**AC servo motor with holding brake, 1.5 kW**

**Who needs it**
- Builders of robots and machine axes who drive a gear reducer straight from the motor.
- The axis must stay put when power fails, and must know its position at the next start without homing.

**Performance**
- 1.5 kW at 2,000 rpm: 7.16 N m continuous, 21.6 N m peak.
- Amplifier: three-phase, 122 V, 9 A, 27 A peak.
- Holds 8.5 N m without power. Released by 24 V DC, and still at 21.6 V when hot. The held shaft turns 0.5° at most.
- Absolute position, 16,384 counts a turn. Whole turns are kept on the amplifier's 3.6 V battery.
- Shaft load: 980 N radially, 55 mm from the mounting face, or 490 N of thrust. It also takes the pinion's tooth load at rated and peak torque.

**Size, mass, surroundings**
- At most 230 mm behind the mounting face, and 125 mm from shaft axis to connector mouth.
- At most 14 kg as delivered.
- IP65, air up to 40 °C, no fan.

**Fixed interfaces**
- 130 mm square flange; pilot 110 h7, 3 mm high; four M8 screws on a 145 mm circle.
- Pinion of the customer's reducer: module 1.5, 15 teeth, 20°, profile shift +0.1, full depth over 12.5 mm, ending 112 mm from the mounting face.
- MIL-DTL-5015 receptacles: 22-23P for power and brake, 20-29P for position.
- Two loose fittings for the customer's gear train go in the box: an internally splined hub (27 teeth) and a notched ring (95 mm fixing circle).

**Business**
- 5,000 a year.
- Mid-priced: cost matters, but less than reliability.
- We machine, cut gears, wind and assemble in house. Suppliers cover forging, sand and die casting, sheet metal, stamping, extrusion, plastics, rubber, powder metal, heat treatment, coating and electronics.

---

## What the reducer does to the shaft

The pinion's pitch radius is 11.25 mm. Its tooth force is 21.6 / 0.01125 / cos 20° = 2,040 N at peak torque and 677 N at rated torque, about 106 mm in front of the mounting face. This overhung force sizes the shaft. Continuous torque in still air sizes the magnetic parts, and the unpowered hold sizes the brake.

## Fitting everything behind one flange

**1. Order along the shaft.** From the front: flange with the fixed bearing, stator, brake, rear bearing, encoder. The lengths are 16 + 114 + 33 + 12 + 0.8 + 28.5 = 204.3 mm. A brake stacked clear of the rear bearing would be simpler, but the two now overlap by 12.7 mm. Stacking them gives 217 mm: within the limit, but with a longer shaft. I put the bearing inside the brake magnet's 60 mm bore.

**2. Body.** The housing is a 6063 extrusion between a die-cast flange and a die-cast bracket. A cast housing with 1.5° of draft would lean 3 mm over its 114 mm. The extrusion is straight, and machining both ends gives each a 124 mm spigot seat. These seats set the bearings in line with the stator.

## Torque without a fan

**3. Winding.** Twelve teeth carry one coil each. A coil spanning a whole pole would reach about 37 mm round at the mean slot radius, against a tooth 10 mm wide. That means longer end turns, with more copper loss and no torque. Each coil has 22 turns of 1.3 mm wire: 9 A / 1.33 mm² = 6.8 A/mm².

**4. Stack.** 152 sheets of 0.5 mm make 76 mm, with a 77 mm bore. Rated shear at the bore is 7.16 / (2π × 0.0385² × 0.076) = 10 kPa, modest for a motor without a fan. I estimate 7.7 N m at 9 A and 22.4 N m at 27 A, still to be tested. The matching induced voltage is 7.7 × 209 / (√3 × 9) = 103 V, against 122 V supplied, before the winding's own drop.

**5. Stator fit.** The stack is 120.2 mm in a 120 mm bore. At the tolerance limits the grip is 0.11 mm, and a rise of 80 K takes nearly all of it. A 4 mm pin therefore locks the stack: 21.6 / 0.06 = 360 N, or 29 MPa in shear.

**6. Rotor.** Eight poles sit in two rows, 7.5° apart. Cogging repeats every 15°, so the rows oppose each other. Two identical sintered cores, pinned back to back, set that offset. A glass wrap holds the magnets and leaves a 0.7 mm air gap.

## A pinion that cannot come loose

**7. Shaft.** The pinion's root diameter is only 19 mm. A separate pinion with a 2 mm keyway and 3 mm of wall leaves a 9 mm shaft, which sees 150 MPa in torsion alone. I cut the teeth into the 42CrMo4 shaft and induction-harden them. At peak the smooth 28 mm section sees 98 MPa in bending. The relief at the front bearing's shoulder sees 92 MPa, or an estimated 195 MPa with its notch effect, against some 350 MPa for the tempered bar. It is round to keep that notch effect low.

**8. Bearings.** A 6206 in front takes radial load and thrust; a 6204 behind floats against a wave washer. With 980 N at 55 mm the front bearing carries 980 × 204.8 / 136.8 = 1,470 N. At a rating of 19.5 kN that is about 19,000 h at 2,000 rpm. The tooth force puts 677 × 255.6 / 136.8 = 1,265 N on it at rated torque, for about 30,000 h, and 3,810 N at peak, for 1,100 h spent there. A shrunk ring takes rearward thrust, so the shaft needs no circlip groove. At its least interference of 0.0255 mm it holds about 900 N at a friction of 0.12.

## Holding with the power off

**9. Brake.** Eight springs of 60 N clamp a friction disc between armature and fixed plate. At a mean radius of 37.5 mm the hold is 2 × 0.40 × 480 × 0.0375 = 14.4 N m; 8.5 N m needs a friction of only 0.24. A permanent-magnet brake has less play, but its release current must stay within a window as it heats. Springs need only enough pull.

**10. Play.** The armature has 0.15 mm on its spacers at 50 mm radius, and the disc 0.1 mm on its spline at 26 mm. Together that is 0.39°.

**11. Service.** The disc's 50 mm bore passes the 47 mm rear bearing, so bracket and brake come off as one.

## Knowing the angle after a power cut

**12. Encoder.** A glass disc has tracks of 496, 512 and 511 lines; 512 lines, each divided into 32, give 16,384 counts. A ring magnet and two low-power switches count turns on the battery. A geared counter needs no battery, but adds gears and bearings, and the amplifier already has the battery. The disc's hub sits on a 1:10 taper, which centres it without play. An M5 screw through its thread forces it off.

## Leads and sealing

**13. Leads.** Coil tails meet in a moulded ring behind the stator. Three phase leads and two brake leads pass a lined window into the pedestal, where slack lets the receptacle lift for soldering. The earth lead has its own screw on bare metal.

**14. Seals.** Lip seals close the shaft and keep brake dust from the optics. O-rings seal the spigots and the encoder base, and flat gaskets the cover, pedestal and receptacles. Bonded seals lie under the pedestal, retainer and brake screws.

## Loose fittings

**15.** Hub and ring are turned from C45 to the customer's interfaces. Neither fits the motor's shaft.

## Making 5,000 a year

- Die-cast A380: flange, bracket, encoder base and cover, pedestal. Draft is cast in. Seats, spigots and the joint faces of flange, bracket and base are machined; the gasket faces of cover and pedestal stay as cast.
- Stamped: laminations, bearing retainer, armature, brake plate. Flat outlines; both brake plates are ground.
- Sintered: rotor cores and brake hub, with ribs, teeth and keyway along the pressing direction.
- Moulded PBT-GF30: bobbin ends and connection ring, each parted at a flat face.
- Turned: shaft, rings, sleeve, spacers, brake body, encoder hub.
- Pressed: friction disc and silicone grommet. Die-cut: gaskets and films.
- Bought: bearings, seals, magnets, brake coil, code disc, sensor, receptacles, screws.

## Assembly

1. Stack, insulate, wind, connect and varnish the stator; shrink it into the pinned housing.
2. Build the rotor, wrap and balance it, then magnetise it. Fit retainer, front bearing, shrunk ring, brake hub and rear bearing.
3. Screw the rotor into the flange; slide the housing over it.
4. Build the brake with its disc on an arbor, fix it in the bracket, and slide both over the rear bearing.
5. Fit earth lead, pedestal and power receptacle.
6. Fit encoder base, disc, board and cover. Store the disc's offset to the poles at the final test.

## Check against the brief

- 1.5 kW, 7.16 and 21.6 N m at 122 V: to be tested. The estimated peak margin is only 4%, before iron loss and end leakage. Both, and the winding's drop at 27 A, must be worked out before release; a shortfall in torque means a longer stack.
- Hold 8.5 N m: met, down to a friction of 0.24.
- Release at 21.6 V when hot: to be tested. With the gap worn to 0.3 mm I estimate 500 N of pull against 480 × 4.0 / 4.1 = 468 N of spring force, a thin margin. If it fails, the brake needs softer springs, for which the hold has force to spare.
- Held play 0.5°: not shown yet; nominal sizes give 0.39°. Another 0.05 mm of play at the spline, from tolerance or wear, would use up the rest, so the armature's notches and the spline still need tolerances that fit the limit.
- 16,384 counts: met in layout; accuracy to be tested. Turns kept: to be tested, with the battery drain; the two switches and the board's controller are not drawn, and must first be placed on the board.
- 980 N and 490 N: met by calculation. Tooth load: met by calculation for shaft and bearings; the life of the teeth is to be tested with the customer's gear.
- Length 230 mm: met, 204.3 mm. Connector reach 125 mm: met, 110.6 mm.
- Mass 14 kg: met, 12.5 kg estimated with the loose fittings.
- Flange, pinion and receptacles: met, with 130 mm square, pilot 110 h7 by 3 mm, four 9 mm holes on 145 mm; module 1.5, 15 teeth, shift +0.1, full depth over 12.5 mm, ending at 112 mm; 22-23P and 20-29P.
- Loose fittings: met for 27 teeth and the 95 mm circle; the buyer must still confirm their other sizes.
- IP65 and 40 °C air: to be tested, with the insulation's temperature class.
- Mid-range cost: not costed.
- Speeds above 2,000 rpm are not promised, though the program's drive lists 18,000° a second: at those 3,000 rpm the winding alone gives about 155 V. That entry must come down to 12,000.

design.py (build123d, millimetres) builds the pieces and their assembly, and ends with product, the parts list, where each made piece names the folder of its shop programs. Its other words: bodies: what moves as one, the first standing still; joins: how the copies of a body hold; joints: a tree, each at 0 in the pose drawn; after: joints that move first; flexible: thin and springy; stops: copies that meet at the end of a range; springs: their two ends; cables: drawn only; order: each copy with the way it comes from, and how far; show: about six seconds of the product at work; stands: false if it is held, hung or bolted down; mounted: what a wall, door or bench holds; beside: lies by the product; part_of: the larger machine; in_place: wound, tied or threaded where it sits; carries: the load of its use; yearly: how many are made in a year; spec: the ratings, loads, sizes and flows of such a product; drives: what moves each axis; tools: tool points with their payload; tolerances: datums, sizes and fits that matter, by piece. Part 1 of 3:

FILE: design.py
"""AC servo motor, 1.5 kW at 2000 rpm, with holding brake, absolute encoder and pinion shaft."""

import math
from functools import cache

from build123d import *

# The motor's frame: z along the shaft from the mounting face, x toward the receptacles, y up.
# A name that ends in _AT is a place on that z; a _LINE is a row of (radius, z) in the piece's own frame.

# ---- Shop practice
DRAFT = 1.5  # outside faces of castings
CORE_DRAFT = 3  # faces that shrink on to the die
STOCK = 0.5  # left on a casting where it is machined
CAST_FILLET, SMALL_FILLET = 1.5, 0.8
LEAD_IN = 0.5
PITCH = {3: 0.5, 4: 0.7, 5: 0.8}
CLEARANCE = {3: 3.4, 4: 4.5, 5: 5.5}
COUNTERSINK = {3: 6.8, 4: 9}  # ISO 10642
DRILL_POINT = 140
GASKET_T = 1
GASKET_GAP = 0.8  # squeezed by a fifth
BONDED_SEAL, BONDED_SEAL_T = {3: (3.6, 7.5), 4: (4.5, 7), 5: (5.7, 9)}, 1  # under screws that pass into the motor: bore, outside

# ---- Body outline
FRAME = 130
RECESS = 22.5  # corner recesses, which clear the mounting screws
RECESS_R = 12
EDGE_R = 1.5
BOLT_R = 68  # four M5 body bolts at each end
BOLT_ANGLE = 60
SPIGOT_D = 124  # JS6 on js6: a transition fit, since the two spigots set the bearings in line
SPIGOT_L = 5
O_RING_D, O_RING_CORD = 121, 1.5
O_GROOVE_FROM, O_GROOVE_W, O_GROOVE_DEPTH = 1.2, 2.15, 1.15

# ---- Front flange: pilot 110 h7, four holes for M8 on a circle of 145
FLANGE_T = 12
FLANGE_CORNERS = 165
NECK_L = 4
PILOT_D, PILOT_H, PILOT_WALL = 110, 3, 5
MOUNT_PCD, MOUNT_HOLE = 145, 9
BOLT_SEAT_D, BOLT_SEAT_DEPTH = 9, 5.5
WEB_T = 4.5  # end walls of flange and bracket
ROOM_D = 118  # inside both spigots
FRONT_BOSS_D = 70
RIBS, RIB_T, RIB_H = 6, 4, 11
SEAL_ID, SEAL_OD, SEAL_W = 28, 40, 7  # DIN 3760
SEAL_BOSS_D = 48
SEAL_SEAT_DEPTH = 7.3
SEAL_LIP_D, SEAL_LIP_AT = 36.5, -2.5
BEARING_RELIEF_D = 55
FRONT_BEARING = (30, 62, 16)  # 6206
FRONT_BEARING_AT = -21  # its rear face
FRONT_SEAT_AT = FRONT_BEARING_AT + FRONT_BEARING[2]
RETAINER_OD, RETAINER_ID, RETAINER_T = 84, 54, 4
RETAINER_NIP = 0.12  # the bearing stands out of its boss by its width's tolerance, so that the retainer clamps it
RETAINER_SCREW_R = 37
SCREW_BOSS_D = 10
CORNER_POCKET_DEPTH, CORNER_POCKET_WALL, CORNER_POCKET_FROM = 8, 3, 18  # in the mounting face

# ---- Housing
HOUSING_AT = -FLANGE_T - NECK_L
HOUSING_L = 114
SEAM = 0.6  # the chamfer round each end
GROOVE_W, GROOVE_DEPTH, GROOVE_R = 3, 1.5, 0.5
TOP_GROOVES = (21, 27)
SIDE_GROOVES = (25, 31, 37)
BOLT_THREAD = 12
WINDOW_AT, WINDOW_L, WINDOW_W, WINDOW_R = -116, 11, 26, 3.5  # way for the leads
GROMMET_WALL = 1
PLATE_AT, PLATE_L, PLATE_W, PLATE_R, PLATE_T = -74.5, 30.5, 25, 2, 0.2

# ---- Stator: twelve slots, one coil on each tooth
STACK_AT = -36  # its front face
LAMINATIONS, LAMINATION_T = 152, 0.5  # stacked to length within one sheet, whatever the count comes to
STACK_L = LAMINATIONS * LAMINATION_T
STATOR_OD, STATOR_BORE = 120, 77
STATOR_GRIP, STATOR_BAND = 0.2, 0.055  # shrunk in, and still tight when hot; the rim's tolerance each way
STATOR_PIN_D, STATOR_PIN_L, PIN_GRIP = 4, 8, 0.02  # ISO 2338
KEYWAYS, KEYWAY_DEPTH, KEYWAY_PLAY = 6, 2.5, 0.1  # one takes the pin; the winder holds the stack by all
BOND_PLAY = 0.1
SLOTS = 12
SLOT_ANGLE = 360 / SLOTS
STATOR_ANGLE = -120
TOOTH_W = 10
SHOE_X, YOKE_X = 40.5, 53  # the ends of a tooth's shank
SLOT_OPENING = 4  # as wide as the way between two coils; the winder's needle is 3
PEG_X, PEG_T, PEG_W, PEG_L, PEG_PLAY = 54, 1.6, 2, 2, 0.2
LINER_T, LINER_LIP, FOLD_R = 0.25, 3.7, 0.5
LINER_CUFF = 3  # creepage past each end of the stack
LINER_L = STACK_L + 2 * LINER_CUFF
WEDGE_T, WEDGE_LAP = 0.5, 2.8  # it shuts the slot, and laps both lips of the liner
BOBBIN_H, BOBBIN_W, BOBBIN_DRAFT = 9.5, 16, 1
BOBBIN_INNER_T, BOBBIN_OUTER_T = 1.6, 2.4
WIRE_D, ENAMEL, WIRE_PITCH, WIRE_BEND = 1.3, 0.035, 1.4, 2.6  # round enamelled wire
COIL_X, COIL_Y, COIL_OVERHANG = 42.2, 6, 1.8  # the first turn
COIL_LAYERS = (range(15), range(13, 1, -1), range(3, 15), range(13, 8, -1))  # 22 turns; each side in half pitches
TAIL_L, TAIL_HOLE = 13, 2
SADDLE_R = WIRE_BEND - WIRE_D / 2 - ENAMEL
TROUGH_ID, TROUGH_OD, TROUGH_WALL, TROUGH_DEPTH, TROUGH_SKIRT = 74.8, 111, 1.4, 2.8, 2  # the connection ring
TROUGH_H = TROUGH_WALL + TROUGH_DEPTH
OUTLET_ANGLE, OUTLET_W = 23, 9  # where a phase lead leaves it, from that coil's tooth
TROUGH_COVER_T = 0.5  # it ends 3 from the brake plate

# ---- Rotor: eight poles in two offset rows
ROTOR_ANGLE = 7
POLES, SKEW = 8, 7.5
CORE_OD, CORE_BORE, CORE_GRIP = 65, 32, 0.04
CORE_L = STACK_L / 2  # two alike, pinned back to back
CORE_RIB_W, CORE_RIB_H = 1.5, 1  # between the magnets
CORE_PIN_D, CORE_PIN_L, CORE_PIN_R = 5, 20, 24  # ISO 8752
MAGNET_T, MAGNET_EDGE, MAGNET_ARC = 5, 2, 42
MAGNET_L = CORE_L - 2 * BOND_PLAY
WRAP_T = 0.3
BALANCE_OD, BALANCE_T, BALANCE_GRIP = 69, 4, 0.07  # the magnets' end stops; brass loses 0.025 of its grip when hot
BALANCE_BORE = CORE_BORE + CORE_GRIP - BALANCE_GRIP
BALANCE_HOLES, BALANCE_HOLE_D, BALANCE_HOLE_R = 12, 4, 29

# ---- Rear bracket
BRACKET_AT = HOUSING_AT - HOUSING_L
BRACKET_L = 33
BRACKET_BAND, BRACKET_STEP = 3.3, 0.4  # from the joint face to the parting line, where the outside steps in
REAR_BEARING = (20, 47, 14)  # 6204
SLEEVE_BORE = REAR_BEARING[1] + 0.01  # H6: the outer ring floats in a steel sleeve
REAR_SEAT_D, SLEEVE_GRIP = 51, 0.1  # still tight when hot
REAR_BOSS_D, REAR_BOSS_FROM, REAR_SEAT_FLOOR = 57.5, -12.5, -29
SLEEVE_L = REAR_BOSS_FROM - REAR_SEAT_FLOOR
WAVE_OD, WAVE_ID, WAVE_T, WAVE_H = 46.6, 39.2, 0.6, 2.2  # 90 N at this height
REAR_BEARING_AT = BRACKET_AT + REAR_SEAT_FLOOR + WAVE_H
EAR_POCKET, EAR_POCKET_R, EAR_POCKET_DEPTH = ((61, 22.5), (61, 38), (54.5, 38)), 2, 28  # cores out each of the eight ears

# ---- Brake: springs close it with 480 N, which holds 8.5 N m down to a friction of 0.24, with 0.4 degrees of play; 24 V opens it
BRAKE_SEAT = -25.5  # in the bracket
BRAKE_AT = BRACKET_AT + BRAKE_SEAT
BRAKE_OD, BRAKE_ID, BRAKE_T = 117, 60, 15.5
BRAKE_PLAY = 0.08
BRAKE_SCREW_R, BRAKE_SCREW_ANGLE, BRAKE_SCREW_THREAD = 54, 80, 10
POCKET_ID, POCKET_OD, POCKET_DEPTH = 72, 91, 11.5
BRAKE_COIL_H, POTTING = 11, 0.2
LEAD_SLOT_ANGLE, LEAD_SLOT_W, LEAD_SLOT_DEPTH = 5, 5, 6  # in line with the housing's window
SPRINGS, SPRING_ANGLE, SPRING_HOLE = 8, 27.5, 7
SPRING_OD, SPRING_WIRE, SPRING_COILS, SPRING_FREE = 6.5, 1.1, 6.5, 15.8
GUIDE_R, GUIDE_ANGLE, GUIDE_THREAD = 50, 50, 7  # springs and spacers share this circle
SPACER_D, SPACER_PLAY = 8, 0.15
AIR_GAP = 0.2  # the hot coil still pulls 500 N across 0.3 at 21.6 V
BRAKE_PLATE_D, BRAKE_PLATE_T = 113, 3.8  # armature and fixed plate
LINING_D, LINING_T, LINING_PLAY = 90, 3, 0.1
SPACER_L = AIR_GAP + BRAKE_PLATE_T + LINING_T
GAP_BAND = 0.02  # each way, on the spacers and the disc, which set the air gap
BRAKE_TEETH, BRAKE_MODULE, BRAKE_FLANK = 26, 2, 30  # the spline between hub and disc
BRAKE_HUB_ROOT_D, BRAKE_HUB_D = 49, 54
LINING_BORE, LINING_ROOT_D = 50, 55  # it passes over the rear bearing
BRAKE_HUB_BORE, BRAKE_HUB_GRIP, BRAKE_HUB_L = 22, 0.03, 18
BRAKE_COLLAR_D, BRAKE_COLLAR_L = 27, 3
BRAKE_HUB_AT = REAR_BEARING_AT + REAR_BEARING[2]
KEY_W, KEY_L, KEY_SUNK, KEY_WAY = 6, 14, 3.5, 2.8  # DIN 6885
KEY_AT = BRAKE_HUB_AT + BRAKE_HUB_L / 2

# ---- Encoder
BASE_AT = BRACKET_AT - BRACKET_L
BASE_T = 12
OCTAGON, OCTAGON_CUT = 87, 15
BASE_SCREWS = (73, 59)  # M4, across x and y
COVER_SCREWS = (57, 72)  # M3
COVER_THREAD = 7
BASE_POCKET_W, BASE_POCKET_XY = 4.5, (21, 38.5)  # cores out the corners
BASE_FLOOR, BASE_ROOM_D, BASE_BORE = 3.5, 78, 16
BASE_SPIGOT_D, BASE_SPIGOT_L, BASE_SPIGOT_PLAY = 36, 3, 0.04
BASE_SEAL_OD, BASE_BOSS_D, BASE_BOSS_END = 22, 28, -6.3  # a lip seal to DIN 3760 keeps the brake's dust from the optics
BASE_SEAL_SEAT = BASE_SPIGOT_L - SEAL_SEAT_DEPTH
BASE_O_RING_D = 42
POSTS, POST_R, POST_ANGLE, POST_D, POST_END = 3, 30.5, 60, 8, -20.8
DOWEL_D, DOWEL_L, DOWEL_SUNK, DOWEL_PLAY, DOWEL_ANGLE = 3, 8, 5.5, 0.05, 90  # ISO 2338, two locate the board
TRACK_R, TRACK_ANGLE, TRACK_PITCH = 21, 120, 1.1
TRACK_LINES = (496, 512, 511)  # three vernier tracks; the middle one, divided by 32, gives 16384 counts
EMITTER_D, EMITTER_L, EMITTER_LENS, EMITTER_SEAT = 4.7, 5, 1.2, -9
EMITTER_LEG_D, EMITTER_LEG_L, EMITTER_LEGS = 0.5, 1.5, 1.6
EMITTER_BOSS_END, EMITTER_SLOT = -13, 3
STUB_D, STUB_L, TAPER_L, TAPER = 10, 20, 9, 1 / 10  # the shaft's encoder end
DISC_HUB_D, DISC_HUB_GRIP, DISC_HUB_END, DISC_SEAT_D, DISC_SEAT_T = 16, 8, 4, 24, 2
DISC_HUB_DRAW = 0.5  # left free under the shaft's end, so that the taper bears
TAPER_GRIP = 0.035  # the hub's bore is this much under the shaft's taper
JACK_THREAD = 5  # the M4 centre screw passes through it, and an M5 in its place forces the hub off
DISC_D, DISC_T = 50, 1  # it runs 0.8 from the mask, and is read from 0.3 to 1.3
TURN_MAGNET_T = 2
MASK_T, MASK_SLIT_L, MASK_SLITS, MASK_PHASES = 0.1, 0.7, 2, 4
SENSOR_W, SENSOR_T = 8, 2.4
BOARD_D, BOARD_T, BOARD_BORE, BOARD_HOLE = 70, 1.6, 10, 3.2
BOARD_NOTCH_R = 3.5  # for the emitter's leads
BOARD_AT = BASE_AT + POST_END
SOCKET_X, SOCKET_WAYS, SOCKET_PITCH = 22, 6, 2  # JST PH, side entry
EMITTER_SOCKET_XY, EMITTER_WAYS = (-22, -12), 2
SOCKET_SIZE, PLUG_SIZE = (7.6, 3.9, 4.8), (6.9, 2.6, 3.6)  # of one way
PLUG_OUT = 2
COVER_AT = BASE_AT - BASE_T - GASKET_GAP
COVER_D, COVER_L, COVER_WALL, COVER_FLANGE_T, COVER_EDGE_R = 79, 28.5, 3, 5.5, 1
COVER_LIP_L, COVER_LIP_PLAY = 2.5, 0.3
NOTCH_W = 9
TOWER_W, TOWER_FROM, TOWER_TO, TOWER_BORE = 40, 44.3, 56.5, 33  # the boss under the receptacle
TOWER_Z = TOWER_W / 2 - COVER_L
TOWER_FLOOR, TOWER_BLEND = 47, 3

# ---- Receptacles to MIL-DTL-5015: flange, hole spacing, thread, rear shell, pin, rings of (pins, radius, first angle)
POWER = dict(flange=41, holes=31.8, barrel=34.9, shell=31, pin=2.4, rings=((7, 9.5, 0), (1, 0, 0)))
SIGNAL = dict(flange=38, holes=29.4, barrel=31.8, shell=27, pin=1.6, rings=((11, 9.5, 0), (5, 4.8, 0), (1, 0, 0)))
RECEPTACLE_T, RECEPTACLE_R, RECEPTACLE_HOLE = 3, 4, 3.2
BARREL_L, BARREL_WALL, BARREL_DEPTH, PIN_L = 17.5, 2.5, 15, 11
BARREL_PITCH, BARREL_TURNS = 25.4 / 18, 10
SHELL_L, CUP_L = 5.5, 3
PEDESTAL_AT, PEDESTAL_NOSE = -101, 4  # it is longer toward the flange
PEDESTAL_W, PEDESTAL_H, PEDESTAL_R, PEDESTAL_WALL = 47, 19.5, 5, 3.5
PAD_W, PAD_H, PAD_BORE = 42, 4, 33
PEDESTAL_BOSS_R, PEDESTAL_HOLE = 4, 4.8  # cored, tapering upward
PEDESTAL_FOOT_D = 7.8  # the faced feet limit the gasket's squeeze and earth the pedestal
SPOT_D, SPOT_DEPTH = 8.5, 0.3  # seats of feet and earth lug in the housing, kept free of paint
EARTH_XY, EARTH_ANGLE, EARTH_SEAT_L = (-3, -15.5), 40, 11  # the earth lug, from the pedestal's middle

# ---- Shaft
SHAFT_TIP = 112
SHAFT_END = -178
STEP_AT, STEP_L = 61, 2
MODULE, TEETH, SHIFT, PRESSURE_ANGLE = 1.5, 15, 0.1, 20
PINION_R = MODULE * (TEETH / 2 + 1 + SHIFT)
ROOT_R = PINION_R - 2.25 * MODULE
TEETH_L = 12.5  # at full depth; the run-out follows
HOB_R, RUN_OUT_ANGLE = 24.5, 33
JOURNAL_AT, JOURNAL_CONE, BEARING_GRIP = -0.5, 3, 0.01
JOURNAL_BAND = [0.002 - BEARING_GRIP, 0.011 - BEARING_GRIP]  # k5 under both bearings
COLLAR_D = 37
RELIEF_W, RELIEF_DEPTH = 2, 0.3  # beside ground shoulders; round at the front bearing, where the shaft bends most
SHRINK_RING_OD, SHRINK_RING_L, SHRINK_RING_GRIP = 35, 4, 0.04  # it takes the thrust, and needs no groove in the shaft
CENTRE_D, CENTRE_THREAD = 5, 11  # centre holes

# ---- The two loose pieces
HUB_XY, RING_XY = (171, -36), (220, 110)
HUB_D, HUB_FLANGE_T, HUB_BOSS_D, HUB_H = 86, 5, 69, 16
HUB_RECESS_D, HUB_RECESS_DEPTH = 52, 0.6
HUB_COVE_R, HUB_COVE_DEPTH = 4, 0.9
SPLINE_TEETH, SPLINE_TIP_D, SPLINE_ROOT_D = 27, 42.5, 47
SPLINE_TIP_ARC, SPLINE_ROOT_ARC = 3, 3.5
SPLINE_LAND, SPLINE_RELIEF_D = 3, 50
RING_OD, RING_ID, RING_T, RING_LAND_D, RING_LAND_H = 108, 64, 3.5, 81, 1.5
RING_HOLE_R, RING_HOLE, RING_BIG_HOLE, RING_SINK = 47.5, 7, 8, 10
RING_BEVEL_W, RING_BEVEL_H = 4, 1  # from the land down to the bore
RING_NOTCH_W, RING_NOTCH_R, RING_NOTCH_ANGLE, RING_ANGLE = 9, 1.5, -30, 136


# ---------------------------------------------------------------- shared sketches and features
def polar(radius, angle):
    return radius * math.cos(math.radians(angle)), radius * math.sin(math.radians(angle))


def bolt_circle(radius, count, first=0):
    return [polar(radius, first + 360 * k / count) for k in range(count)]


def corners_of(across_x, across_y):
    return [(i * across_x / 2, j * across_y / 2) for i, j in ((1, 1), (-1, 1), (-1, -1), (1, -1))]


def lean(height, angle=CORE_DRAFT):
    return height * math.tan(math.radians(angle))


def half_section(line, rounded=(), radius=CAST_FILLET):
    """The sketch of a turned shape; the corners at the listed positions in the line are filleted."""
    with BuildSketch(Plane.XZ) as section:
        with BuildLine():
            Polyline(*line, close=True)
        make_face()
        if rounded:
            fillet([section.vertices().sort_by_distance((*line[k], 0))[0] for k in rounded], radius)
    return section.sketch


def ring_line(bore, outside, length, edge=LEAD_IN):
    """A ring on z = 0 with its four edges broken."""
    a, b = bore / 2, outside / 2
    return [(a, edge), (a + edge, 0), (b - edge, 0), (b, edge), (b, length - edge), (b - edge, length), (a + edge, length), (a, length - edge)]


def plain_ring(bore, outside, length):
    with BuildPart() as ring:
        with BuildSketch():
            Circle(outside / 2)
            Circle(bore / 2, mode=Mode.SUBTRACT)
        extrude(amount=length)
    return ring.part


def drilled_depth(size, thread):
    """To the drill's tip under a blind thread."""
    return thread + 2.5 * PITCH[size] + lean((size - PITCH[size]) / 2, 90 - DRILL_POINT / 2)


def tapped_hole(size, thread):
    """The room of a blind tapped hole, from z = 0 down."""
    core, tip = (size - PITCH[size]) / 2, drilled_depth(size, thread)
    with BuildPart() as hole:
        revolve(half_section([(0, 0), (size / 2, 0), (size / 2, -thread), (core, -thread), (core, lean(core, 90 - DRILL_POINT / 2) - tip), (0, -tip)]), Axis.Z)
    return hole.part


def body_outline(inset=0):
    with BuildSketch() as outline:
        Rectangle(FRAME - 2 * inset, FRAME - 2 * inset)
        with GridLocations(FRAME, FRAME, 2, 2):
            RectangleRounded(2 * (RECESS + inset), 2 * (RECESS + inset), RECESS_R + inset, mode=Mode.SUBTRACT)
        fillet([v for v in outline.vertices() if max(abs(v.X), abs(v.Y)) > FRAME / 2 - 1], EDGE_R + 2 * inset)
    return outline.sketch


def spigot_line(face, way, groove=True):
    """From the joint face out along a spigot that points that way, over its O-ring groove."""
    r = SPIGOT_D / 2
    seat = [(r, O_GROOVE_FROM), (r - O_GROOVE_DEPTH, O_GROOVE_FROM), (r - O_GROOVE_DEPTH, O_GROOVE_FROM + O_GROOVE_W), (r, O_GROOVE_FROM + O_GROOVE_W)]
    line = [(FLANGE_CORNERS / 2 + 1, 0), (r, 0), *(seat if groove else []), (r, SPIGOT_L - 0.8), (r - 0.4, SPIGOT_L)]
    return [(x, face + way * z) for x, z in line]


BODY_BOLTS = bolt_circle(BOLT_R, 4, BOLT_ANGLE)
MOUNT_HOLES = bolt_circle(MOUNT_PCD / 2, 4, 45)
RETAINER_SCREWS = bolt_circle(RETAINER_SCREW_R, 3)
BRAKE_SCREWS = bolt_circle(BRAKE_SCREW_R, 4, BRAKE_SCREW_ANGLE)[:3]  # the encoder's receptacle takes the fourth place
GUIDES = bolt_circle(GUIDE_R, 4, GUIDE_ANGLE)
SPRING_SEATS = bolt_circle(GUIDE_R, SPRINGS, SPRING_ANGLE)
BOARD_POSTS = bolt_circle(POST_R, POSTS, POST_ANGLE)
BOARD_DOWELS = bolt_circle(POST_R, 2, DOWEL_ANGLE)
BOARD_NOTCH = polar(BOARD_D / 2, -TRACK_ANGLE)
CORE_PINS = bolt_circle(CORE_PIN_R, 2)
POWER_SCREWS, SIGNAL_SCREWS = (corners_of(size["holes"], size["holes"]) for size in (POWER, SIGNAL))
TRACK_XY = polar(TRACK_R, TRACK_ANGLE)

# ---------------------------------------------------------------- front flange
PILOT_LINE = [(PILOT_D / 2 - LEAD_IN, PILOT_H), (PILOT_D / 2, PILOT_H - LEAD_IN), (PILOT_D / 2, 0), (FLANGE_CORNERS / 2 + 1, 0)]
SEAL_LINE = [(SEAL_OD / 2 + 0.3, SEAL_W), (SEAL_OD / 2, SEAL_W - 1), (SEAL_OD / 2, SEAL_W - SEAL_SEAT_DEPTH), (SEAL_LIP_D / 2, SEAL_W - SEAL_SEAT_DEPTH)]
FRONT_BOSS_AT = FRONT_BEARING_AT + RETAINER_NIP
FRONT_SEAT_LINE = [
    (FRONT_BEARING[1] / 2 + LEAD_IN, FRONT_BOSS_AT), (FRONT_BEARING[1] / 2, FRONT_BOSS_AT + LEAD_IN), (FRONT_BEARING[1] / 2, FRONT_SEAT_AT),
    (BEARING_RELIEF_D / 2, FRONT_SEAT_AT), (BEARING_RELIEF_D / 2, SEAL_LIP_AT), (SEAL_LIP_D / 2, SEAL_LIP_AT)]


def corner_pockets():
    """The steel that cores out one corner of the flange, standing on z = 0."""
    side = FRAME / 2 - CORNER_POCKET_WALL - CORNER_POCKET_FROM
    with BuildPart() as pockets:
        with BuildSketch() as outline:
            with Locations((CORNER_POCKET_FROM, CORNER_POCKET_FROM)):
                Rectangle(side, side, align=Align.MIN)
            Circle(ROOM_D / 2 + CORNER_POCKET_WALL - 1, mode=Mode.SUBTRACT)
            with PolarLocations(FLANGE_CORNERS / 2, 1, 45):
                SlotCenterToCenter(FLANGE_CORNERS - MOUNT_PCD, MOUNT_HOLE + 2 * CORNER_POCKET_WALL, mode=Mode.SUBTRACT)
            with PolarLocations(BOLT_R, 1, 90 - BOLT_ANGLE):
                Circle(BOLT_SEAT_D / 2 + CORNER_POCKET_WALL, mode=Mode.SUBTRACT)
            fillet(outline.vertices(), CAST_FILLET)
        extrude(amount=CORNER_POCKET_DEPTH + STOCK, taper=CORE_DRAFT)
        fillet(pockets.edges().group_by(Axis.Z)[-1], SMALL_FILLET)
    return pockets.part


def neck_blend():
    """The fillet between the flange's back, at z = 0, and its neck, round one corner recess."""
    wall, end = FRAME / 2 - RECESS, FRAME / 2 - EDGE_R
    with BuildPart() as blend:
        with BuildLine() as path:
            FilletPolyline((wall, end), (wall, wall), (end, wall), radius=RECESS_R)
        with BuildSketch(Plane.XZ.offset(-end)):
            with Locations((wall - lean(2 * SMALL_FILLET), 0)):
                Rectangle(SMALL_FILLET, SMALL_FILLET, align=(Align.MIN, Align.MAX))
                Circle(SMALL_FILLET, align=(Align.MIN, Align.MAX), mode=Mode.SUBTRACT)
        sweep(path=path.wire())
    return blend.part


def flange_room(deep):
    """The steel that forms the ribbed room round the bearing boss, standing on z = 0."""
    with BuildPart() as room:
        revolve(half_section([(FRONT_BOSS_D / 2, 0), (FRONT_BOSS_D / 2 + lean(deep), deep), (ROOM_D / 2 - lean(deep), deep), (ROOM_D / 2, 0)], [1, 2]), Axis.Z)
        with BuildSketch(*[Plane.YZ.rotated((0, 0, (k + 0.5) * 360 / RIBS)) for k in range(RIBS)]):
            with Locations((0, deep - RIB_H)):
                Trapezoid(RIB_T, RIB_H, 90 + CORE_DRAFT, align=(Align.CENTER, Align.MIN))
        extrude(amount=ROOM_D / 2, mode=Mode.SUBTRACT)
        with Locations(*[(x, y, deep / 2) for x, y in RETAINER_SCREWS]):
            Cone(SCREW_BOSS_D / 2 - lean(deep), SCREW_BOSS_D / 2, deep, rotation=(0, 0, 180), mode=Mode.SUBTRACT)
    return room.part


@cache
def front_flange_casting():
    end, joint = FRONT_BEARING_AT - STOCK, HOUSING_AT - STOCK
    pilot, seat, seal = PILOT_D / 2 + STOCK, FRONT_BEARING[1] / 2 - STOCK / 2, SEAL_OD / 2 - STOCK
    with BuildPart() as casting:
        with BuildSketch(Plane.XY.offset(-FLANGE_T)) as plate:
            Rectangle(FRAME, FRAME)
            Circle(FLANGE_CORNERS / 2, mode=Mode.INTERSECT)
            fillet(plate.vertices(), EDGE_R)
        extrude(amount=FLANGE_T + STOCK, taper=DRAFT)
        with BuildSketch(Plane.XY.offset(-FLANGE_T)):
            add(body_outline())
        extrude(amount=-NECK_L - STOCK, taper=DRAFT)
        with Locations((0, 0, -FLANGE_T)):
            with PolarLocations(0, 4):
                add(neck_blend())
        # pilot ring, seal boss and spigot
        revolve(half_section([(pilot - PILOT_WALL - 1, 0), (pilot - PILOT_WALL, PILOT_H), (pilot, PILOT_H), (pilot + lean(PILOT_H), 0)]), Axis.Z)
        revolve(half_section([(0, 0), (0, SEAL_W), (SEAL_BOSS_D / 2, SEAL_W), (SEAL_BOSS_D / 2 + lean(SEAL_W), 0)], [2]), Axis.Z)
        revolve(half_section([(0, joint), (0, end), (SPIGOT_D / 2 + STOCK, end), (SPIGOT_D / 2 + STOCK + lean(SPIGOT_L), joint)]), Axis.Z)
        with Locations((0, 0, end)):
            add(flange_room(-WEB_T - end), mode=Mode.SUBTRACT)
        # cored bore
        lip, relief = SEAL_LIP_D / 2 - STOCK, BEARING_RELIEF_D / 2 - STOCK
        bore = [(0, end), (seat, end), (seat - lean(FRONT_BEARING[2], 2), FRONT_SEAT_AT - STOCK), (relief, FRONT_SEAT_AT - STOCK), (relief - 0.2, SEAL_LIP_AT - STOCK),
                (lip, SEAL_LIP_AT - STOCK), (lip - 0.2, 0), (seal - lean(SEAL_W), 0), (seal, SEAL_W), (0, SEAL_W)]
        revolve(half_section(bore), Axis.Z, mode=Mode.SUBTRACT)
        # corner pockets, and cored leads for all holes
        with Locations(Location((0, 0, STOCK), (180, 0, 0))):
            with PolarLocations(0, 4):
                add(corner_pockets(), mode=Mode.SUBTRACT)
        with BuildSketch(Plane.XY.offset(STOCK)):
            with Locations(*MOUNT_HOLES):
                Circle((MOUNT_HOLE - STOCK) / 2)
        extrude(amount=-FLANGE_T - STOCK, taper=2, mode=Mode.SUBTRACT)
        with BuildSketch(Plane.XY.offset(STOCK)):
            with Locations(*BODY_BOLTS):
                Circle((BOLT_SEAT_D - STOCK) / 2)
        extrude(amount=-BOLT_SEAT_DEPTH, taper=CORE_DRAFT, mode=Mode.SUBTRACT)
        with BuildSketch(Plane.XY.offset(STOCK)):
            with Locations(*RETAINER_SCREWS):
                Circle((CLEARANCE[4] - STOCK) / 2)
        extrude(amount=-2 * WEB_T, taper=CORE_DRAFT, mode=Mode.SUBTRACT)
        with BuildSketch(Plane.XY.offset(joint)):
            with Locations(*BODY_BOLTS):
                Circle((CLEARANCE[5] - STOCK) / 2)
        extrude(amount=2 * NECK_L, taper=CORE_DRAFT, mode=Mode.SUBTRACT)
    return casting.part


def make_front_flange():
    far = FLANGE_CORNERS / 2 + 1
    with BuildPart() as flange:
        add(front_flange_casting())
        revolve(half_section([*PILOT_LINE, (far, PILOT_H)]), Axis.Z, mode=Mode.SUBTRACT)
        behind = FRONT_BEARING_AT - 2
        step = [(ROOM_D / 2 - 1, HOUSING_AT - SPIGOT_L), (ROOM_D / 2 - 1, FRONT_BOSS_AT)]
        turned = [*spigot_line(HOUSING_AT, -1), *step, *FRONT_SEAT_LINE, *SEAL_LINE[::-1], (0, SEAL_W), (0, behind), (far, behind)]
        revolve(half_section(turned), Axis.Z, mode=Mode.SUBTRACT)
        with Locations(*MOUNT_HOLES):
            Hole(MOUNT_HOLE / 2)
        with Locations(*BODY_BOLTS):
            CounterBoreHole(CLEARANCE[5] / 2, BOLT_SEAT_D / 2, BOLT_SEAT_DEPTH)
        with Locations(*[(x, y, STOCK) for x, y in RETAINER_SCREWS]):
            CounterBoreHole(CLEARANCE[4] / 2, BOLT_SEAT_D / 2, STOCK + BONDED_SEAL_T)
    return flange.part


def make_bearing_retainer():
    with BuildPart() as retainer:
        add(plain_ring(RETAINER_ID, RETAINER_OD, RETAINER_T))
        with Locations(*RETAINER_SCREWS):
            Hole(4 / 2)
    return retainer.part


# ---------------------------------------------------------------- housing
SPIGOT_ROOM = SPIGOT_L + 0.5
STATOR_SHOULDER = STACK_AT - HOUSING_AT
HOUSING_FRONT_LINE = [(SPIGOT_D / 2 + LEAD_IN, 0), (SPIGOT_D / 2, -2 * LEAD_IN), (SPIGOT_D / 2, -SPIGOT_ROOM), (ROOM_D / 2, -SPIGOT_ROOM)]
HOUSING_REAR_LINE = [
    *[(r, -HOUSING_L - z) for r, z in HOUSING_FRONT_LINE[:3]],
    (STATOR_OD / 2 + LEAD_IN, SPIGOT_ROOM - HOUSING_L), (STATOR_OD / 2, SPIGOT_ROOM + 1 - HOUSING_L),
    (STATOR_OD / 2, STATOR_SHOULDER), (ROOM_D / 2, STATOR_SHOULDER)]


def side_plane(x, z):
    """A face on the receptacles' side: its x runs along the shaft, its z points outward."""
    return Plane((x, 0, z), x_dir=(0, 0, 1), z_dir=(1, 0, 0))


def housing_grooves():
    with BuildSketch() as grooves:
        for offsets, first in ((SIDE_GROOVES, 0), (TOP_GROOVES, 90)):
            with PolarLocations(FRAME / 2, 2, first):
                with Locations(*[(0, side * offset) for offset in offsets for side in (1, -1)]):
                    RectangleRounded(2 * GROOVE_DEPTH, GROOVE_W, GROOVE_R)
    return grooves.sketch


def make_housing():
    port = side_plane(FRAME / 2, PEDESTAL_AT - HOUSING_AT)
    with BuildPart() as housing:
        extrude(body_outline(), amount=-HOUSING_L)
        chamfer(housing.edges().filter_by(Plane.XY), SEAM)
        extrude(housing_grooves(), amount=-HOUSING_L, mode=Mode.SUBTRACT)
        revolve(half_section([(0, 0), *HOUSING_FRONT_LINE, *HOUSING_REAR_LINE[::-1], (0, -HOUSING_L)]), Axis.Z, mode=Mode.SUBTRACT)
        with Locations(*BODY_BOLTS):
            with Locations(Location(), Location((0, 0, -HOUSING_L), (180, 0, 0))):
                add(tapped_hole(5, BOLT_THREAD), mode=Mode.SUBTRACT)
        # under the pedestal: window, the stator's pin, four M3 and the M4 of the earth lead, with their bare seats
        with BuildSketch(port):
            with Locations((WINDOW_AT - PEDESTAL_AT, 0)):
                RectangleRounded(WINDOW_L, WINDOW_W, WINDOW_R)
            Circle((STATOR_PIN_D - PIN_GRIP) / 2)
            with Locations(*POWER_SCREWS):
                Circle(3 / 2)
            with Locations(EARTH_XY):
                Circle(4 / 2)
        extrude(amount=-FRAME / 4, mode=Mode.SUBTRACT)
        with BuildSketch(port):
            with Locations(*POWER_SCREWS):
                Circle(SPOT_D / 2)
            with Locations(EARTH_XY):
                with PolarLocations(EARTH_SEAT_L / 2, 1, EARTH_ANGLE):
                    SlotCenterToCenter(EARTH_SEAT_L, SPOT_D)
        extrude(amount=-SPOT_DEPTH, mode=Mode.SUBTRACT)
    return housing.part


def make_lead_grommet():
    """Lines the housing's window down to the bore; z = 0 is the outer face, z points inward."""
    with BuildPart() as grommet:
        for inset, taper, mode in ((BOND_PLAY / 2, 0.5, Mode.ADD), (GROMMET_WALL + BOND_PLAY, -0.5, Mode.SUBTRACT)):
            with BuildSketch():
                RectangleRounded(WINDOW_L - 2 * inset, WINDOW_W - 2 * inset, WINDOW_R - inset)
            extrude(amount=FRAME - STATOR_OD, taper=taper, mode=mode)
        with Locations((0, 0, FRAME / 2)):
            Cylinder((STATOR_OD + BOND_PLAY) / 2, 2 * WINDOW_L, rotation=(0, -90, 0), mode=Mode.SUBTRACT)
    return grommet.part


def make_rating_plate():
    with BuildPart() as plate:
        with BuildSketch():
            RectangleRounded(PLATE_L, PLATE_W, PLATE_R)
        extrude(amount=PLATE_T)
    return plate.part


# ---------------------------------------------------------------- stator
def slot_corners(lip):
    """Round a slot that lies along x, from behind one tooth's shoe to behind the next one's."""
    side = [Vector(x, y).rotate(Axis.Z, -SLOT_ANGLE / 2) for x, y in ((SHOE_X, TOOTH_W / 2 + lip), (SHOE_X, TOOTH_W / 2), (YOKE_X, TOOTH_W / 2))]
    return [*[(p.X, p.Y) for p in side], (YOKE_X / math.cos(math.pi / SLOTS), 0), *[(p.X, -p.Y) for p in side[::-1]]]


def slot_outline():
    lip = (SHOE_X * math.sin(math.pi / SLOTS) - SLOT_OPENING / 2) / math.cos(math.pi / SLOTS) - TOOTH_W / 2
    return [(STATOR_BORE / 2 - 1, -SLOT_OPENING / 2), *slot_corners(lip), (STATOR_BORE / 2 - 1, SLOT_OPENING / 2)]


def make_lamination():
    with BuildPart() as lamination:
        with BuildSketch():
            Circle((STATOR_OD + STATOR_GRIP) / 2)
            Circle(STATOR_BORE / 2, mode=Mode.SUBTRACT)
            with PolarLocations(0, SLOTS, SLOT_ANGLE / 2):
                Polygon(*slot_outline(), align=None, mode=Mode.SUBTRACT)
            with PolarLocations(PEG_X, SLOTS):
                Rectangle(PEG_T + PEG_PLAY, PEG_W + PEG_PLAY, mode=Mode.SUBTRACT)
            with PolarLocations(STATOR_OD / 2, KEYWAYS):
                RectangleRounded(2 * KEYWAY_DEPTH, STATOR_PIN_D + KEYWAY_PLAY, LAMINATION_T, mode=Mode.SUBTRACT)
        extrude(amount=LAMINATION_T)
    return lamination.part


def wedge_corners():
    back = SHOE_X + LINER_T + WEDGE_T
    end = Vector(back, TOOTH_W / 2 + LINER_LIP - WEDGE_LAP).rotate(Axis.Z, -SLOT_ANGLE / 2)
    return [(end.X, end.Y), (back / math.cos(math.pi / SLOTS), 0), (end.X, -end.Y)]


def folded_film(corners, thickness):
    with BuildPart() as film:
        with BuildLine() as path:
            FilletPolyline(*corners, radius=FOLD_R + thickness)
        with BuildSketch(Plane(corners[0], x_dir=(0, 0, 1), z_dir=Vector(corners[1]) - Vector(corners[0]))):
            Rectangle(LINER_L, thickness, align=(Align.MIN, Align.MAX))
        sweep(path=path.wire())
    return film.part


def make_slot_liner():
    return folded_film(slot_corners(LINER_LIP), LINER_T)


def make_slot_wedge():
    return folded_film(wedge_corners(), WEDGE_T)


def make_bobbin_end():
    inner, outer = SHOE_X, YOKE_X
    with BuildPart() as bobbin:
        with BuildSketch(Plane.YZ.offset(inner - 1)) as saddle:
            Rectangle(TOOTH_W, COIL_OVERHANG + SADDLE_R, align=(Align.CENTER, Align.MIN))
            fillet(saddle.vertices().group_by(Axis.Y)[-1], SADDLE_R)
        extrude(amount=outer - inner + 2)
        with BuildSketch():  # the cheeks
            with Locations((inner - BOBBIN_INNER_T / 2, 0)):
                Rectangle(BOBBIN_INNER_T, BOBBIN_W)
            with Locations((outer + BOBBIN_OUTER_T / 2, 0)):
                Rectangle(BOBBIN_OUTER_T, BOBBIN_W)
        extrude(amount=BOBBIN_H, taper=BOBBIN_DRAFT)
        with BuildSketch():
            with Locations((PEG_X, 0)):
                Rectangle(PEG_T, PEG_W)
        extrude(amount=-PEG_L, taper=CORE_DRAFT)
    return bobbin.part


def coil_corners():
    """The wire's way from tail to tail: each corner with its bend radius."""
    sides = [(COIL_X + step * WIRE_PITCH / 2, (1 if step % 2 else -1) * (COIL_Y + layer * WIRE_PITCH), WIRE_BEND + layer * WIRE_PITCH)
             for layer, steps in enumerate(COIL_LAYERS) for step in steps]
    tail = -STACK_L / 2 - TAIL_L
    corners = [(Vector(*sides[0][:2], tail), 0)]
    for k, pair in enumerate(zip(sides, sides[1:])):
        z = (-1) ** k * (STACK_L / 2 + COIL_OVERHANG + pair[1][2])
        corners += [(Vector(x, y, z), radius) for x, y, radius in pair]
    return corners + [(Vector(*sides[-1][:2], tail), 0)]


def make_stator_coil():
    corners = coil_corners()
    with BuildSketch() as wire:
        Circle(WIRE_D / 2 + ENAMEL)
    cuts = [[Plane(corners[0][0])]]
    for (before, _), (corner, radius), (after, _) in zip(corners, corners[1:], corners[2:]):
        # the wire moves on along the tooth in its bends
        come, go = (Vector(0, way.Y, way.Z).normalized() for way in (corner - before, after - corner))
        centre, advance = corner + (go - come) * radius + Vector((before - corner).X / 2, 0), Vector((after - before).X / 2, 0)
        quarter = [(k / 4, *polar(1, 90 * k / 4)) for k in range(5)]
        cuts.append([Plane(centre + advance * share + (come * s - go * c) * radius, (1, 0, 0), come * c + go * s) for share, c, s in quarter])
    cuts.append([Plane(corners[-1][0], (1, 0, 0), (0, 0, -1))])
    faces = [[plane * wire.face() for plane in bend] for bend in cuts]
    with BuildPart() as coil:
        bends = [loft(bend, mode=Mode.PRIVATE) for bend in faces[1:-1]]
        straights = [extrude(a[-1], amount=(b[0].center() - a[-1].center()).length, mode=Mode.PRIVATE) for a, b in zip(faces, faces[1:])]
        add(bends[0].fuse(*bends[1:], *straights, glue=True))
    return coil.part


def make_connection_ring():
    """The trough in which the coils' tails are welded to jumpers and leads; it lies on the rear bobbin ends at z = 0, and its skirt centres it."""
    inner, outer, slope = TROUGH_ID / 2, TROUGH_OD / 2, lean(TROUGH_H, BOBBIN_DRAFT)
    skirt = [(inner, 0), (inner + slope, TROUGH_SKIRT), (inner + TROUGH_WALL - slope, TROUGH_SKIRT), (inner + TROUGH_WALL, 0)]
    trough = [(outer, 0), (outer - slope, -TROUGH_H), (outer - TROUGH_WALL + slope, -TROUGH_H), (outer - TROUGH_WALL, -TROUGH_WALL),
              (inner + TROUGH_WALL, -TROUGH_WALL), (inner + TROUGH_WALL - slope, -TROUGH_H), (inner + slope, -TROUGH_H)]
    with BuildPart() as ring:
        revolve(half_section([*skirt, *trough], [7, 8], TROUGH_WALL / 2), Axis.Z)
        with PolarLocations(0, SLOTS):
            with Locations(*[(tip.X, tip.Y) for tip, bend in coil_corners() if not bend]):
                Hole(TAIL_HOLE / 2)
        with BuildSketch(Plane.XY.offset(-TROUGH_H)):
            with PolarLocations(outer, 3, OUTLET_ANGLE, -3 * SLOT_ANGLE):
                Rectangle(4 * TROUGH_WALL, OUTLET_W)
        extrude(amount=TROUGH_DEPTH, taper=CORE_DRAFT, mode=Mode.SUBTRACT)
    return ring.part


def make_connection_cover():
    return plain_ring(TROUGH_ID, TROUGH_OD, TROUGH_COVER_T)


# ---------------------------------------------------------------- rotor
COLLAR_END = STACK_AT + BALANCE_T
CORE_SEAT_END = STACK_AT - STACK_L - BALANCE_T - 1
TAPER_AT = SHAFT_END + TAPER_L
TAPER_END_D = STUB_D - TAPER * TAPER_L
# ground seats behind the collar: diameter, shoulder, end
REAR_SEATS = [
    (CORE_BORE + CORE_GRIP, COLLAR_END, CORE_SEAT_END),
    (BRAKE_HUB_BORE + BRAKE_HUB_GRIP, BRAKE_HUB_AT + BRAKE_HUB_L, BRAKE_HUB_AT),
    (REAR_BEARING[0] + BEARING_GRIP, BRAKE_HUB_AT, SHAFT_END + STUB_L),
    (STUB_D, SHAFT_END + STUB_L, TAPER_AT)]
JOURNAL_D = FRONT_BEARING[0] + BEARING_GRIP
# their reliefs: floor diameter, rear edge
RELIEFS = [(d - 2 * RELIEF_DEPTH, shoulder - RELIEF_W) for d, shoulder, _ in REAR_SEATS]


def shaft_front_line(stock=0):
    """From the tip to the collar; stock is left on what is ground."""
    seal, journal = SEAL_ID / 2 + stock, JOURNAL_D / 2 + stock
    return [(PINION_R - 0.3, SHAFT_TIP), (PINION_R, SHAFT_TIP - 0.3), (PINION_R, STEP_AT + STEP_L), (seal, STEP_AT - 2 * stock), (seal, JOURNAL_AT + JOURNAL_CONE),
            (journal, JOURNAL_AT), (journal, FRONT_BEARING_AT + RELIEF_W / 2), (JOURNAL_D / 2 - RELIEF_DEPTH + RELIEF_W / 2, FRONT_BEARING_AT),
            (COLLAR_D / 2, FRONT_BEARING_AT), (COLLAR_D / 2, COLLAR_END)]


def shaft_rear_line(stock=0):
    """From the encoder end to the collar."""
    line = [(TAPER_END_D / 2 - LEAD_IN, SHAFT_END), ((TAPER_END_D + TAPER * LEAD_IN) / 2 + stock, SHAFT_END + LEAD_IN + stock),
            (STUB_D / 2 + stock, TAPER_AT), (STUB_D / 2 + stock, SHAFT_END + STUB_L)]
    for d, shoulder, end in REAR_SEATS[-2::-1]:
        if line[-1][1] < end:
            line.append((d / 2 - LEAD_IN, line[-1][1]))
        line += [(d / 2 - LEAD_IN, end), (d / 2 + stock, end + LEAD_IN + stock), (d / 2 + stock, shoulder)]
    return line


def tooth_gap():
    """One involute gap of the pinion, about +x."""
    pressure = math.radians(PRESSURE_ANGLE)
    base, top = MODULE * TEETH / 2 * math.cos(pressure), PINION_R + 0.3

    def flank(radius, side):
        roll = math.acos(min(base / radius, 1))
        half = (math.pi / 2 - 2 * SHIFT * math.tan(pressure)) / TEETH - math.tan(pressure) + pressure + math.tan(roll) - roll
        return polar(radius, side * math.degrees(half))

    with BuildSketch() as gap:
        with BuildLine():
            for side in (1, -1):
                Spline(*[flank(base + (top - base) * k / 4, side) for k in range(5)])
            Polyline(flank(base, 1), flank(ROOT_R, 1), flank(ROOT_R, -1), flank(base, -1))
            Line(flank(top, 1), flank(top, -1))
        make_face()
    return gap.sketch.face()


def make_shaft():
    with BuildPart() as gash:
        extrude(tooth_gap(), amount=TEETH_L + 1, dir=(0, 0, 1))
        revolve(tooth_gap(), Axis((ROOT_R + HOB_R, 0, 0), (0, -1, 0)), RUN_OUT_ANGLE)
    centre = CENTRE_D / 2 / math.tan(math.radians(30))
    with BuildPart() as shaft:
        line = [(0, SHAFT_TIP - centre), (CENTRE_D / 2, SHAFT_TIP), *shaft_front_line(), *shaft_rear_line()[::-1], (CENTRE_D / 2, SHAFT_END), (0, SHAFT_END + centre)]
        revolve(half_section(line), Axis.Z)
        with BuildSketch(Plane.XZ):
            with Locations(*[(floor / 2, edge) for floor, edge in RELIEFS]):
                Rectangle(1, RELIEF_W, align=Align.MIN)
            with Locations((JOURNAL_D / 2 - RELIEF_DEPTH, FRONT_BEARING_AT)):
                Circle(RELIEF_W / 2, align=Align.MIN)
        revolve(axis=Axis.Z, mode=Mode.SUBTRACT)
        with Locations((0, 0, SHAFT_TIP - TEETH_L)):
            with PolarLocations(0, TEETH):
                add(gash.part, mode=Mode.SUBTRACT)
        with BuildSketch(side_plane(BRAKE_HUB_BORE / 2 - KEY_SUNK, KEY_AT)):
            SlotOverall(KEY_L, KEY_W)
        extrude(amount=KEY_W, mode=Mode.SUBTRACT)
        with Locations(Location((0, 0, SHAFT_END), (180, 0, 0))):
            add(tapped_hole(4, CENTRE_THREAD), mode=Mode.SUBTRACT)
    return shaft.part


def make_shrink_ring():
    with BuildPart() as ring:
        revolve(half_section(ring_line(JOURNAL_D - SHRINK_RING_GRIP, SHRINK_RING_OD, SHRINK_RING_L, 0.3)), Axis.Z)
    return ring.part


def core_outline():
    with BuildSketch() as outline:
        Circle((CORE_OD - BOND_PLAY) / 2)
        with PolarLocations(CORE_OD / 2, POLES, 180 / POLES + SKEW / 2):
            Rectangle(2 * CORE_RIB_H, CORE_RIB_W)
    return outline.sketch


def make_rotor_core():
    """The seats between its ribs lie half the skew off its pin holes, so that two, back to back, set the rows of magnets apart."""
    with BuildPart() as core:
        extrude(core_outline(), amount=CORE_L)
        Hole(CORE_BORE / 2)
        chamfer(core.edges().filter_by(GeomType.CIRCLE).group_by(SortBy.RADIUS)[0], LEAD_IN)
        with Locations(*CORE_PINS):
            Hole(CORE_PIN_D / 2)
    return core.part


def make_balance_ring():
    with BuildPart() as ring:
        revolve(half_section(ring_line(BALANCE_BORE, BALANCE_OD, BALANCE_T)), Axis.Z)
        with PolarLocations(BALANCE_HOLE_R, BALANCE_HOLES):  # they take the balancing putty
            Hole(BALANCE_HOLE_D / 2)
    return ring.part


def make_magnet():
    seat, half = CORE_OD / 2, MAGNET_ARC / 2
    with BuildPart() as magnet:
        with BuildSketch():
            with BuildLine():
                back = ThreePointArc(polar(seat, -half), (seat, 0), polar(seat, half))
                crown = ThreePointArc(polar(seat + MAGNET_EDGE, -half), (seat + MAGNET_T, 0), polar(seat + MAGNET_EDGE, half))
                Line(back @ 0, crown @ 0)
                Line(back @ 1, crown @ 1)
            make_face()
        extrude(amount=MAGNET_L, dir=(0, 0, 1))
    return magnet.part


def make_rotor_wrap():
    return plain_ring(CORE_OD + 2 * MAGNET_T, CORE_OD + 2 * (MAGNET_T + WRAP_T), STACK_L)


# ---------------------------------------------------------------- rear bracket
REAR_SEAT_LINE = [
    (REAR_SEAT_D / 2 + LEAD_IN, REAR_BOSS_FROM), (REAR_SEAT_D / 2, REAR_BOSS_FROM - LEAD_IN), (REAR_SEAT_D / 2, REAR_SEAT_FLOOR),
    (BASE_SPIGOT_D / 2, REAR_SEAT_FLOOR), (BASE_SPIGOT_D / 2, -BRACKET_L)]
BRAKE_SEAT_LINE = [(BRAKE_OD / 2, SPIGOT_L), (BRAKE_OD / 2, BRAKE_SEAT), (BRAKE_SCREW_R - SCREW_BOSS_D / 2 - 1, BRAKE_SEAT)]

@cache
def rear_bracket_casting():
    back, floor, top = -BRACKET_L - STOCK, WEB_T - BRACKET_L, SPIGOT_L + STOCK
    seat, bore = REAR_SEAT_D / 2 - STOCK / 2, BASE_SPIGOT_D / 2 - STOCK
    with BuildPart() as casting:
        for length, inset in ((BRACKET_BAND + STOCK, 0), (back + BRACKET_BAND, BRACKET_STEP)):
            with BuildSketch(Plane.XY.offset(-BRACKET_BAND)):
                add(body_outline(inset))
            extrude(amount=length, taper=DRAFT)
        chamfer(casting.edges().group_by(Axis.Z)[0], SEAM + STOCK)
        revolve(half_section([(0, STOCK), (0, top), (SPIGOT_D / 2 + STOCK, top), (SPIGOT_D / 2 + STOCK + lean(SPIGOT_L), STOCK)]), Axis.Z)
        # the brake's room, the bearing boss and its cored bore
        room = [(0, top), (ROOM_D / 2, top), (ROOM_D / 2 - lean(top - floor, 2), floor), (REAR_BOSS_D / 2 + lean(REAR_BOSS_FROM - floor), floor),
                (REAR_BOSS_D / 2, REAR_BOSS_FROM), (seat, REAR_BOSS_FROM), (seat - lean(REAR_BEARING[2], 2), REAR_SEAT_FLOOR + STOCK),
                (bore, REAR_SEAT_FLOOR + STOCK), (bore - lean(WEB_T), back), (0, back)]
        revolve(half_section(room, [2, 3]), Axis.Z, mode=Mode.SUBTRACT)
        for places, size, height in ((BRAKE_SCREWS, SCREW_BOSS_D + 2, BRAKE_SEAT + STOCK), (corners_of(*BASE_SCREWS), SCREW_BOSS_D, BRAKE_SEAT - STOCK)):
            with BuildSketch(Plane.XY.offset(floor - 1)):
                with Locations(*places):
                    Circle(size / 2)
            extrude(amount=height - floor + 1, taper=2 * CORE_DRAFT)
        for corners in (EAR_POCKET, [(x, -y) for x, y in EAR_POCKET[::-1]]):
            with BuildSketch(*[Location((0, 0, STOCK), (0, 0, 90 * k)) for k in range(4)]):
                Polygon(*corners, align=None)
                offset(amount=EAR_POCKET_R)
            extrude(amount=-EAR_POCKET_DEPTH - STOCK, taper=2, mode=Mode.SUBTRACT)
    return casting.part


def make_rear_bracket():
    far = FLANGE_CORNERS / 2 + 1
    with BuildPart() as bracket:
        add(rear_bracket_casting())
        revolve(half_section([*spigot_line(0, 1), (0, SPIGOT_L), (0, SPIGOT_L + 1), (far, SPIGOT_L + 1)]), Axis.Z, mode=Mode.SUBTRACT)
        revolve(half_section([*BRAKE_SEAT_LINE, (BRAKE_SEAT_LINE[-1][0], SPIGOT_L)]), Axis.Z, mode=Mode.SUBTRACT)
        revolve(half_section([(0, REAR_BOSS_FROM), *REAR_SEAT_LINE, (far, -BRACKET_L), (far, -BRACKET_L - 1), (0, -BRACKET_L - 1)]), Axis.Z, mode=Mode.SUBTRACT)
        with Locations(*BODY_BOLTS, *BRAKE_SCREWS):
            Hole(CLEARANCE[5] / 2)
        with Locations(*corners_of(*BASE_SCREWS)):
            Hole(4 / 2)
    return bracket.part


def make_bearing_sleeve():
    with BuildPart() as sleeve:
        revolve(half_section(ring_line(SLEEVE_BORE, REAR_SEAT_D + SLEEVE_GRIP, SLEEVE_L)), Axis.Z)
    return sleeve.part


# ---------------------------------------------------------------- brake
def make_brake_body():
    with BuildPart() as body:
        revolve(half_section(ring_line(BRAKE_ID, BRAKE_OD - BRAKE_PLAY, BRAKE_T)), Axis.Z)
        with BuildSketch(Plane.XY.offset(BRAKE_T)):
            Circle(POCKET_OD / 2)
            Circle(POCKET_ID / 2, mode=Mode.SUBTRACT)
            with Locations(*SPRING_SEATS):
                Circle(SPRING_HOLE / 2)
        extrude(amount=-POCKET_DEPTH, mode=Mode.SUBTRACT)
        with BuildSketch(Plane.XY.offset(BRAKE_T)):
            with PolarLocations((POCKET_OD + BRAKE_OD) / 4, 1, LEAD_SLOT_ANGLE):
                Rectangle((BRAKE_OD - POCKET_OD) / 2 + 2, LEAD_SLOT_W)
        extrude(amount=-LEAD_SLOT_DEPTH, mode=Mode.SUBTRACT)
        with Locations(*[(x, y, BRAKE_T) for x, y in GUIDES]):
            add(tapped_hole(4, GUIDE_THREAD), mode=Mode.SUBTRACT)
        with Locations(*[Location((x, y, 0), (180, 0, 0)) for x, y in BRAKE_SCREWS]):
            add(tapped_hole(5, BRAKE_SCREW_THREAD), mode=Mode.SUBTRACT)
    return body.part


def make_brake_coil():
    return plain_ring(POCKET_ID + POTTING, POCKET_OD - POTTING, BRAKE_COIL_H)


def make_brake_spring():
    return plain_ring(SPRING_OD - 2 * SPRING_WIRE, SPRING_OD, POCKET_DEPTH + AIR_GAP)


def make_brake_spacer():
    with BuildPart() as spacer:
        add(plain_ring(CLEARANCE[4], SPACER_D, SPACER_L))
        chamfer(spacer.edges().filter_by(GeomType.CIRCLE).group_by(SortBy.RADIUS)[-1], 0.3)
    return spacer.part


def brake_plate_outline():
    with BuildSketch() as outline:
        Circle(BRAKE_PLATE_D / 2)
        Circle(BRAKE_ID / 2, mode=Mode.SUBTRACT)
        with PolarLocations(BRAKE_OD / 2, 1, LEAD_SLOT_ANGLE):  # the coil's leads pass here
            Circle(LEAD_SLOT_W, mode=Mode.SUBTRACT)
    return outline.sketch


def make_brake_armature():
    notch = SPACER_D + SPACER_PLAY
    with BuildPart() as armature:
        with BuildSketch():
            add(brake_plate_outline())
            with PolarLocations(GUIDE_R + notch / 2 - SPACER_PLAY, 4, GUIDE_ANGLE):  # the spacers take its torque
                SlotCenterToCenter(notch, notch, mode=Mode.SUBTRACT)
        extrude(amount=BRAKE_PLATE_T)
    return armature.part


def make_brake_plate():
    with BuildPart() as plate:
        extrude(brake_plate_outline(), amount=BRAKE_PLATE_T)
        with Locations(*[(x, y, BRAKE_PLATE_T) for x, y in GUIDES]):
            CounterSinkHole(CLEARANCE[4] / 2, COUNTERSINK[4] / 2, counter_sink_angle=90)
    return plate.part


def brake_spline(root_d, tip_d, play=0):
    """The corners of the hub's teeth, or with play those of the disc's gaps."""
    flank = [(d / 2, (math.pi * BRAKE_MODULE / 2 + play) / 2 + lean((BRAKE_MODULE * BRAKE_TEETH - d) / 2, BRAKE_FLANK)) for d in (root_d, tip_d)]
    tooth = [*[Vector(x, -y) for x, y in flank], *[Vector(x, y) for x, y in flank[::-1]]]
    return [corner.rotate(Axis.Z, 360 * k / BRAKE_TEETH) for k in range(BRAKE_TEETH) for corner in tooth]


def make_friction_disc():
    with BuildPart() as disc:
        with BuildSketch():
            Circle(LINING_D / 2)
            Polygon(*brake_spline(LINING_BORE, LINING_ROOT_D, LINING_PLAY), align=None, mode=Mode.SUBTRACT)
        extrude(amount=LINING_T)
    return disc.part


def brake_hub_blank():
    """The collar bears on the rear bearing's inner ring alone; the teeth are bevelled where the disc slides on."""
    collar, root, tip = BRAKE_COLLAR_D / 2, BRAKE_HUB_ROOT_D / 2 - LEAD_IN, BRAKE_HUB_D / 2 + LEAD_IN
    line = [(0, 0), (collar, 0), (collar, BRAKE_COLLAR_L), (root, BRAKE_COLLAR_L), (tip, BRAKE_COLLAR_L + lean(tip - root, BRAKE_FLANK)), (tip, BRAKE_HUB_L), (0, BRAKE_HUB_L)]
    with BuildPart() as blank:
        with BuildSketch():
            Polygon(*brake_spline(BRAKE_HUB_ROOT_D, BRAKE_HUB_D), align=None)
        extrude(amount=BRAKE_HUB_L)
        revolve(half_section(line), Axis.Z, mode=Mode.INTERSECT)
    return blank.part


def make_brake_hub():
    with BuildPart() as hub:
        add(brake_hub_blank())
        with Locations((0, 0, BRAKE_HUB_L)):
            CounterSinkHole(BRAKE_HUB_BORE / 2, BRAKE_HUB_BORE / 2 + LEAD_IN, counter_sink_angle=90)
        with BuildSketch():
            Rectangle(BRAKE_HUB_BORE / 2 + KEY_WAY, KEY_W, align=(Align.MIN, Align.CENTER))
        extrude(amount=BRAKE_HUB_L, mode=Mode.SUBTRACT)
    return hub.part


# ---------------------------------------------------------------- encoder
BASE_SPIGOT_R = (BASE_SPIGOT_D - BASE_SPIGOT_PLAY) / 2
BASE_GROOVE = [BASE_O_RING_D + O_RING_CORD + side * O_GROOVE_W for side in (-1, 1)]
BASE_FRONT_LINE = [(BASE_SPIGOT_R - LEAD_IN, BASE_SPIGOT_L), (BASE_SPIGOT_R, BASE_SPIGOT_L - LEAD_IN), (BASE_SPIGOT_R, 0), (OCTAGON * 0.62, 0)]
BASE_SEAL_LINE = [(BASE_SEAL_OD / 2 + 0.3, BASE_SPIGOT_L), (BASE_SEAL_OD / 2, BASE_SPIGOT_L - 1), (BASE_SEAL_OD / 2, BASE_SEAL_SEAT),
                  (BASE_BORE / 2, BASE_SEAL_SEAT), (BASE_BORE / 2, BASE_BOSS_END - 1)]


def octagon(notched=False):
    with BuildSketch() as outline:
        Rectangle(OCTAGON, OCTAGON)
        chamfer(outline.vertices(), OCTAGON_CUT)
        fillet(outline.vertices(), EDGE_R)
        for k, place in enumerate(corners_of(*BASE_SCREWS) if notched else []):
            with Locations(place):
                with PolarLocations(NOTCH_W / 2, 1, 45 + 90 * k):
                    SlotCenterToCenter(NOTCH_W, NOTCH_W, mode=Mode.SUBTRACT)
    return outline.sketch
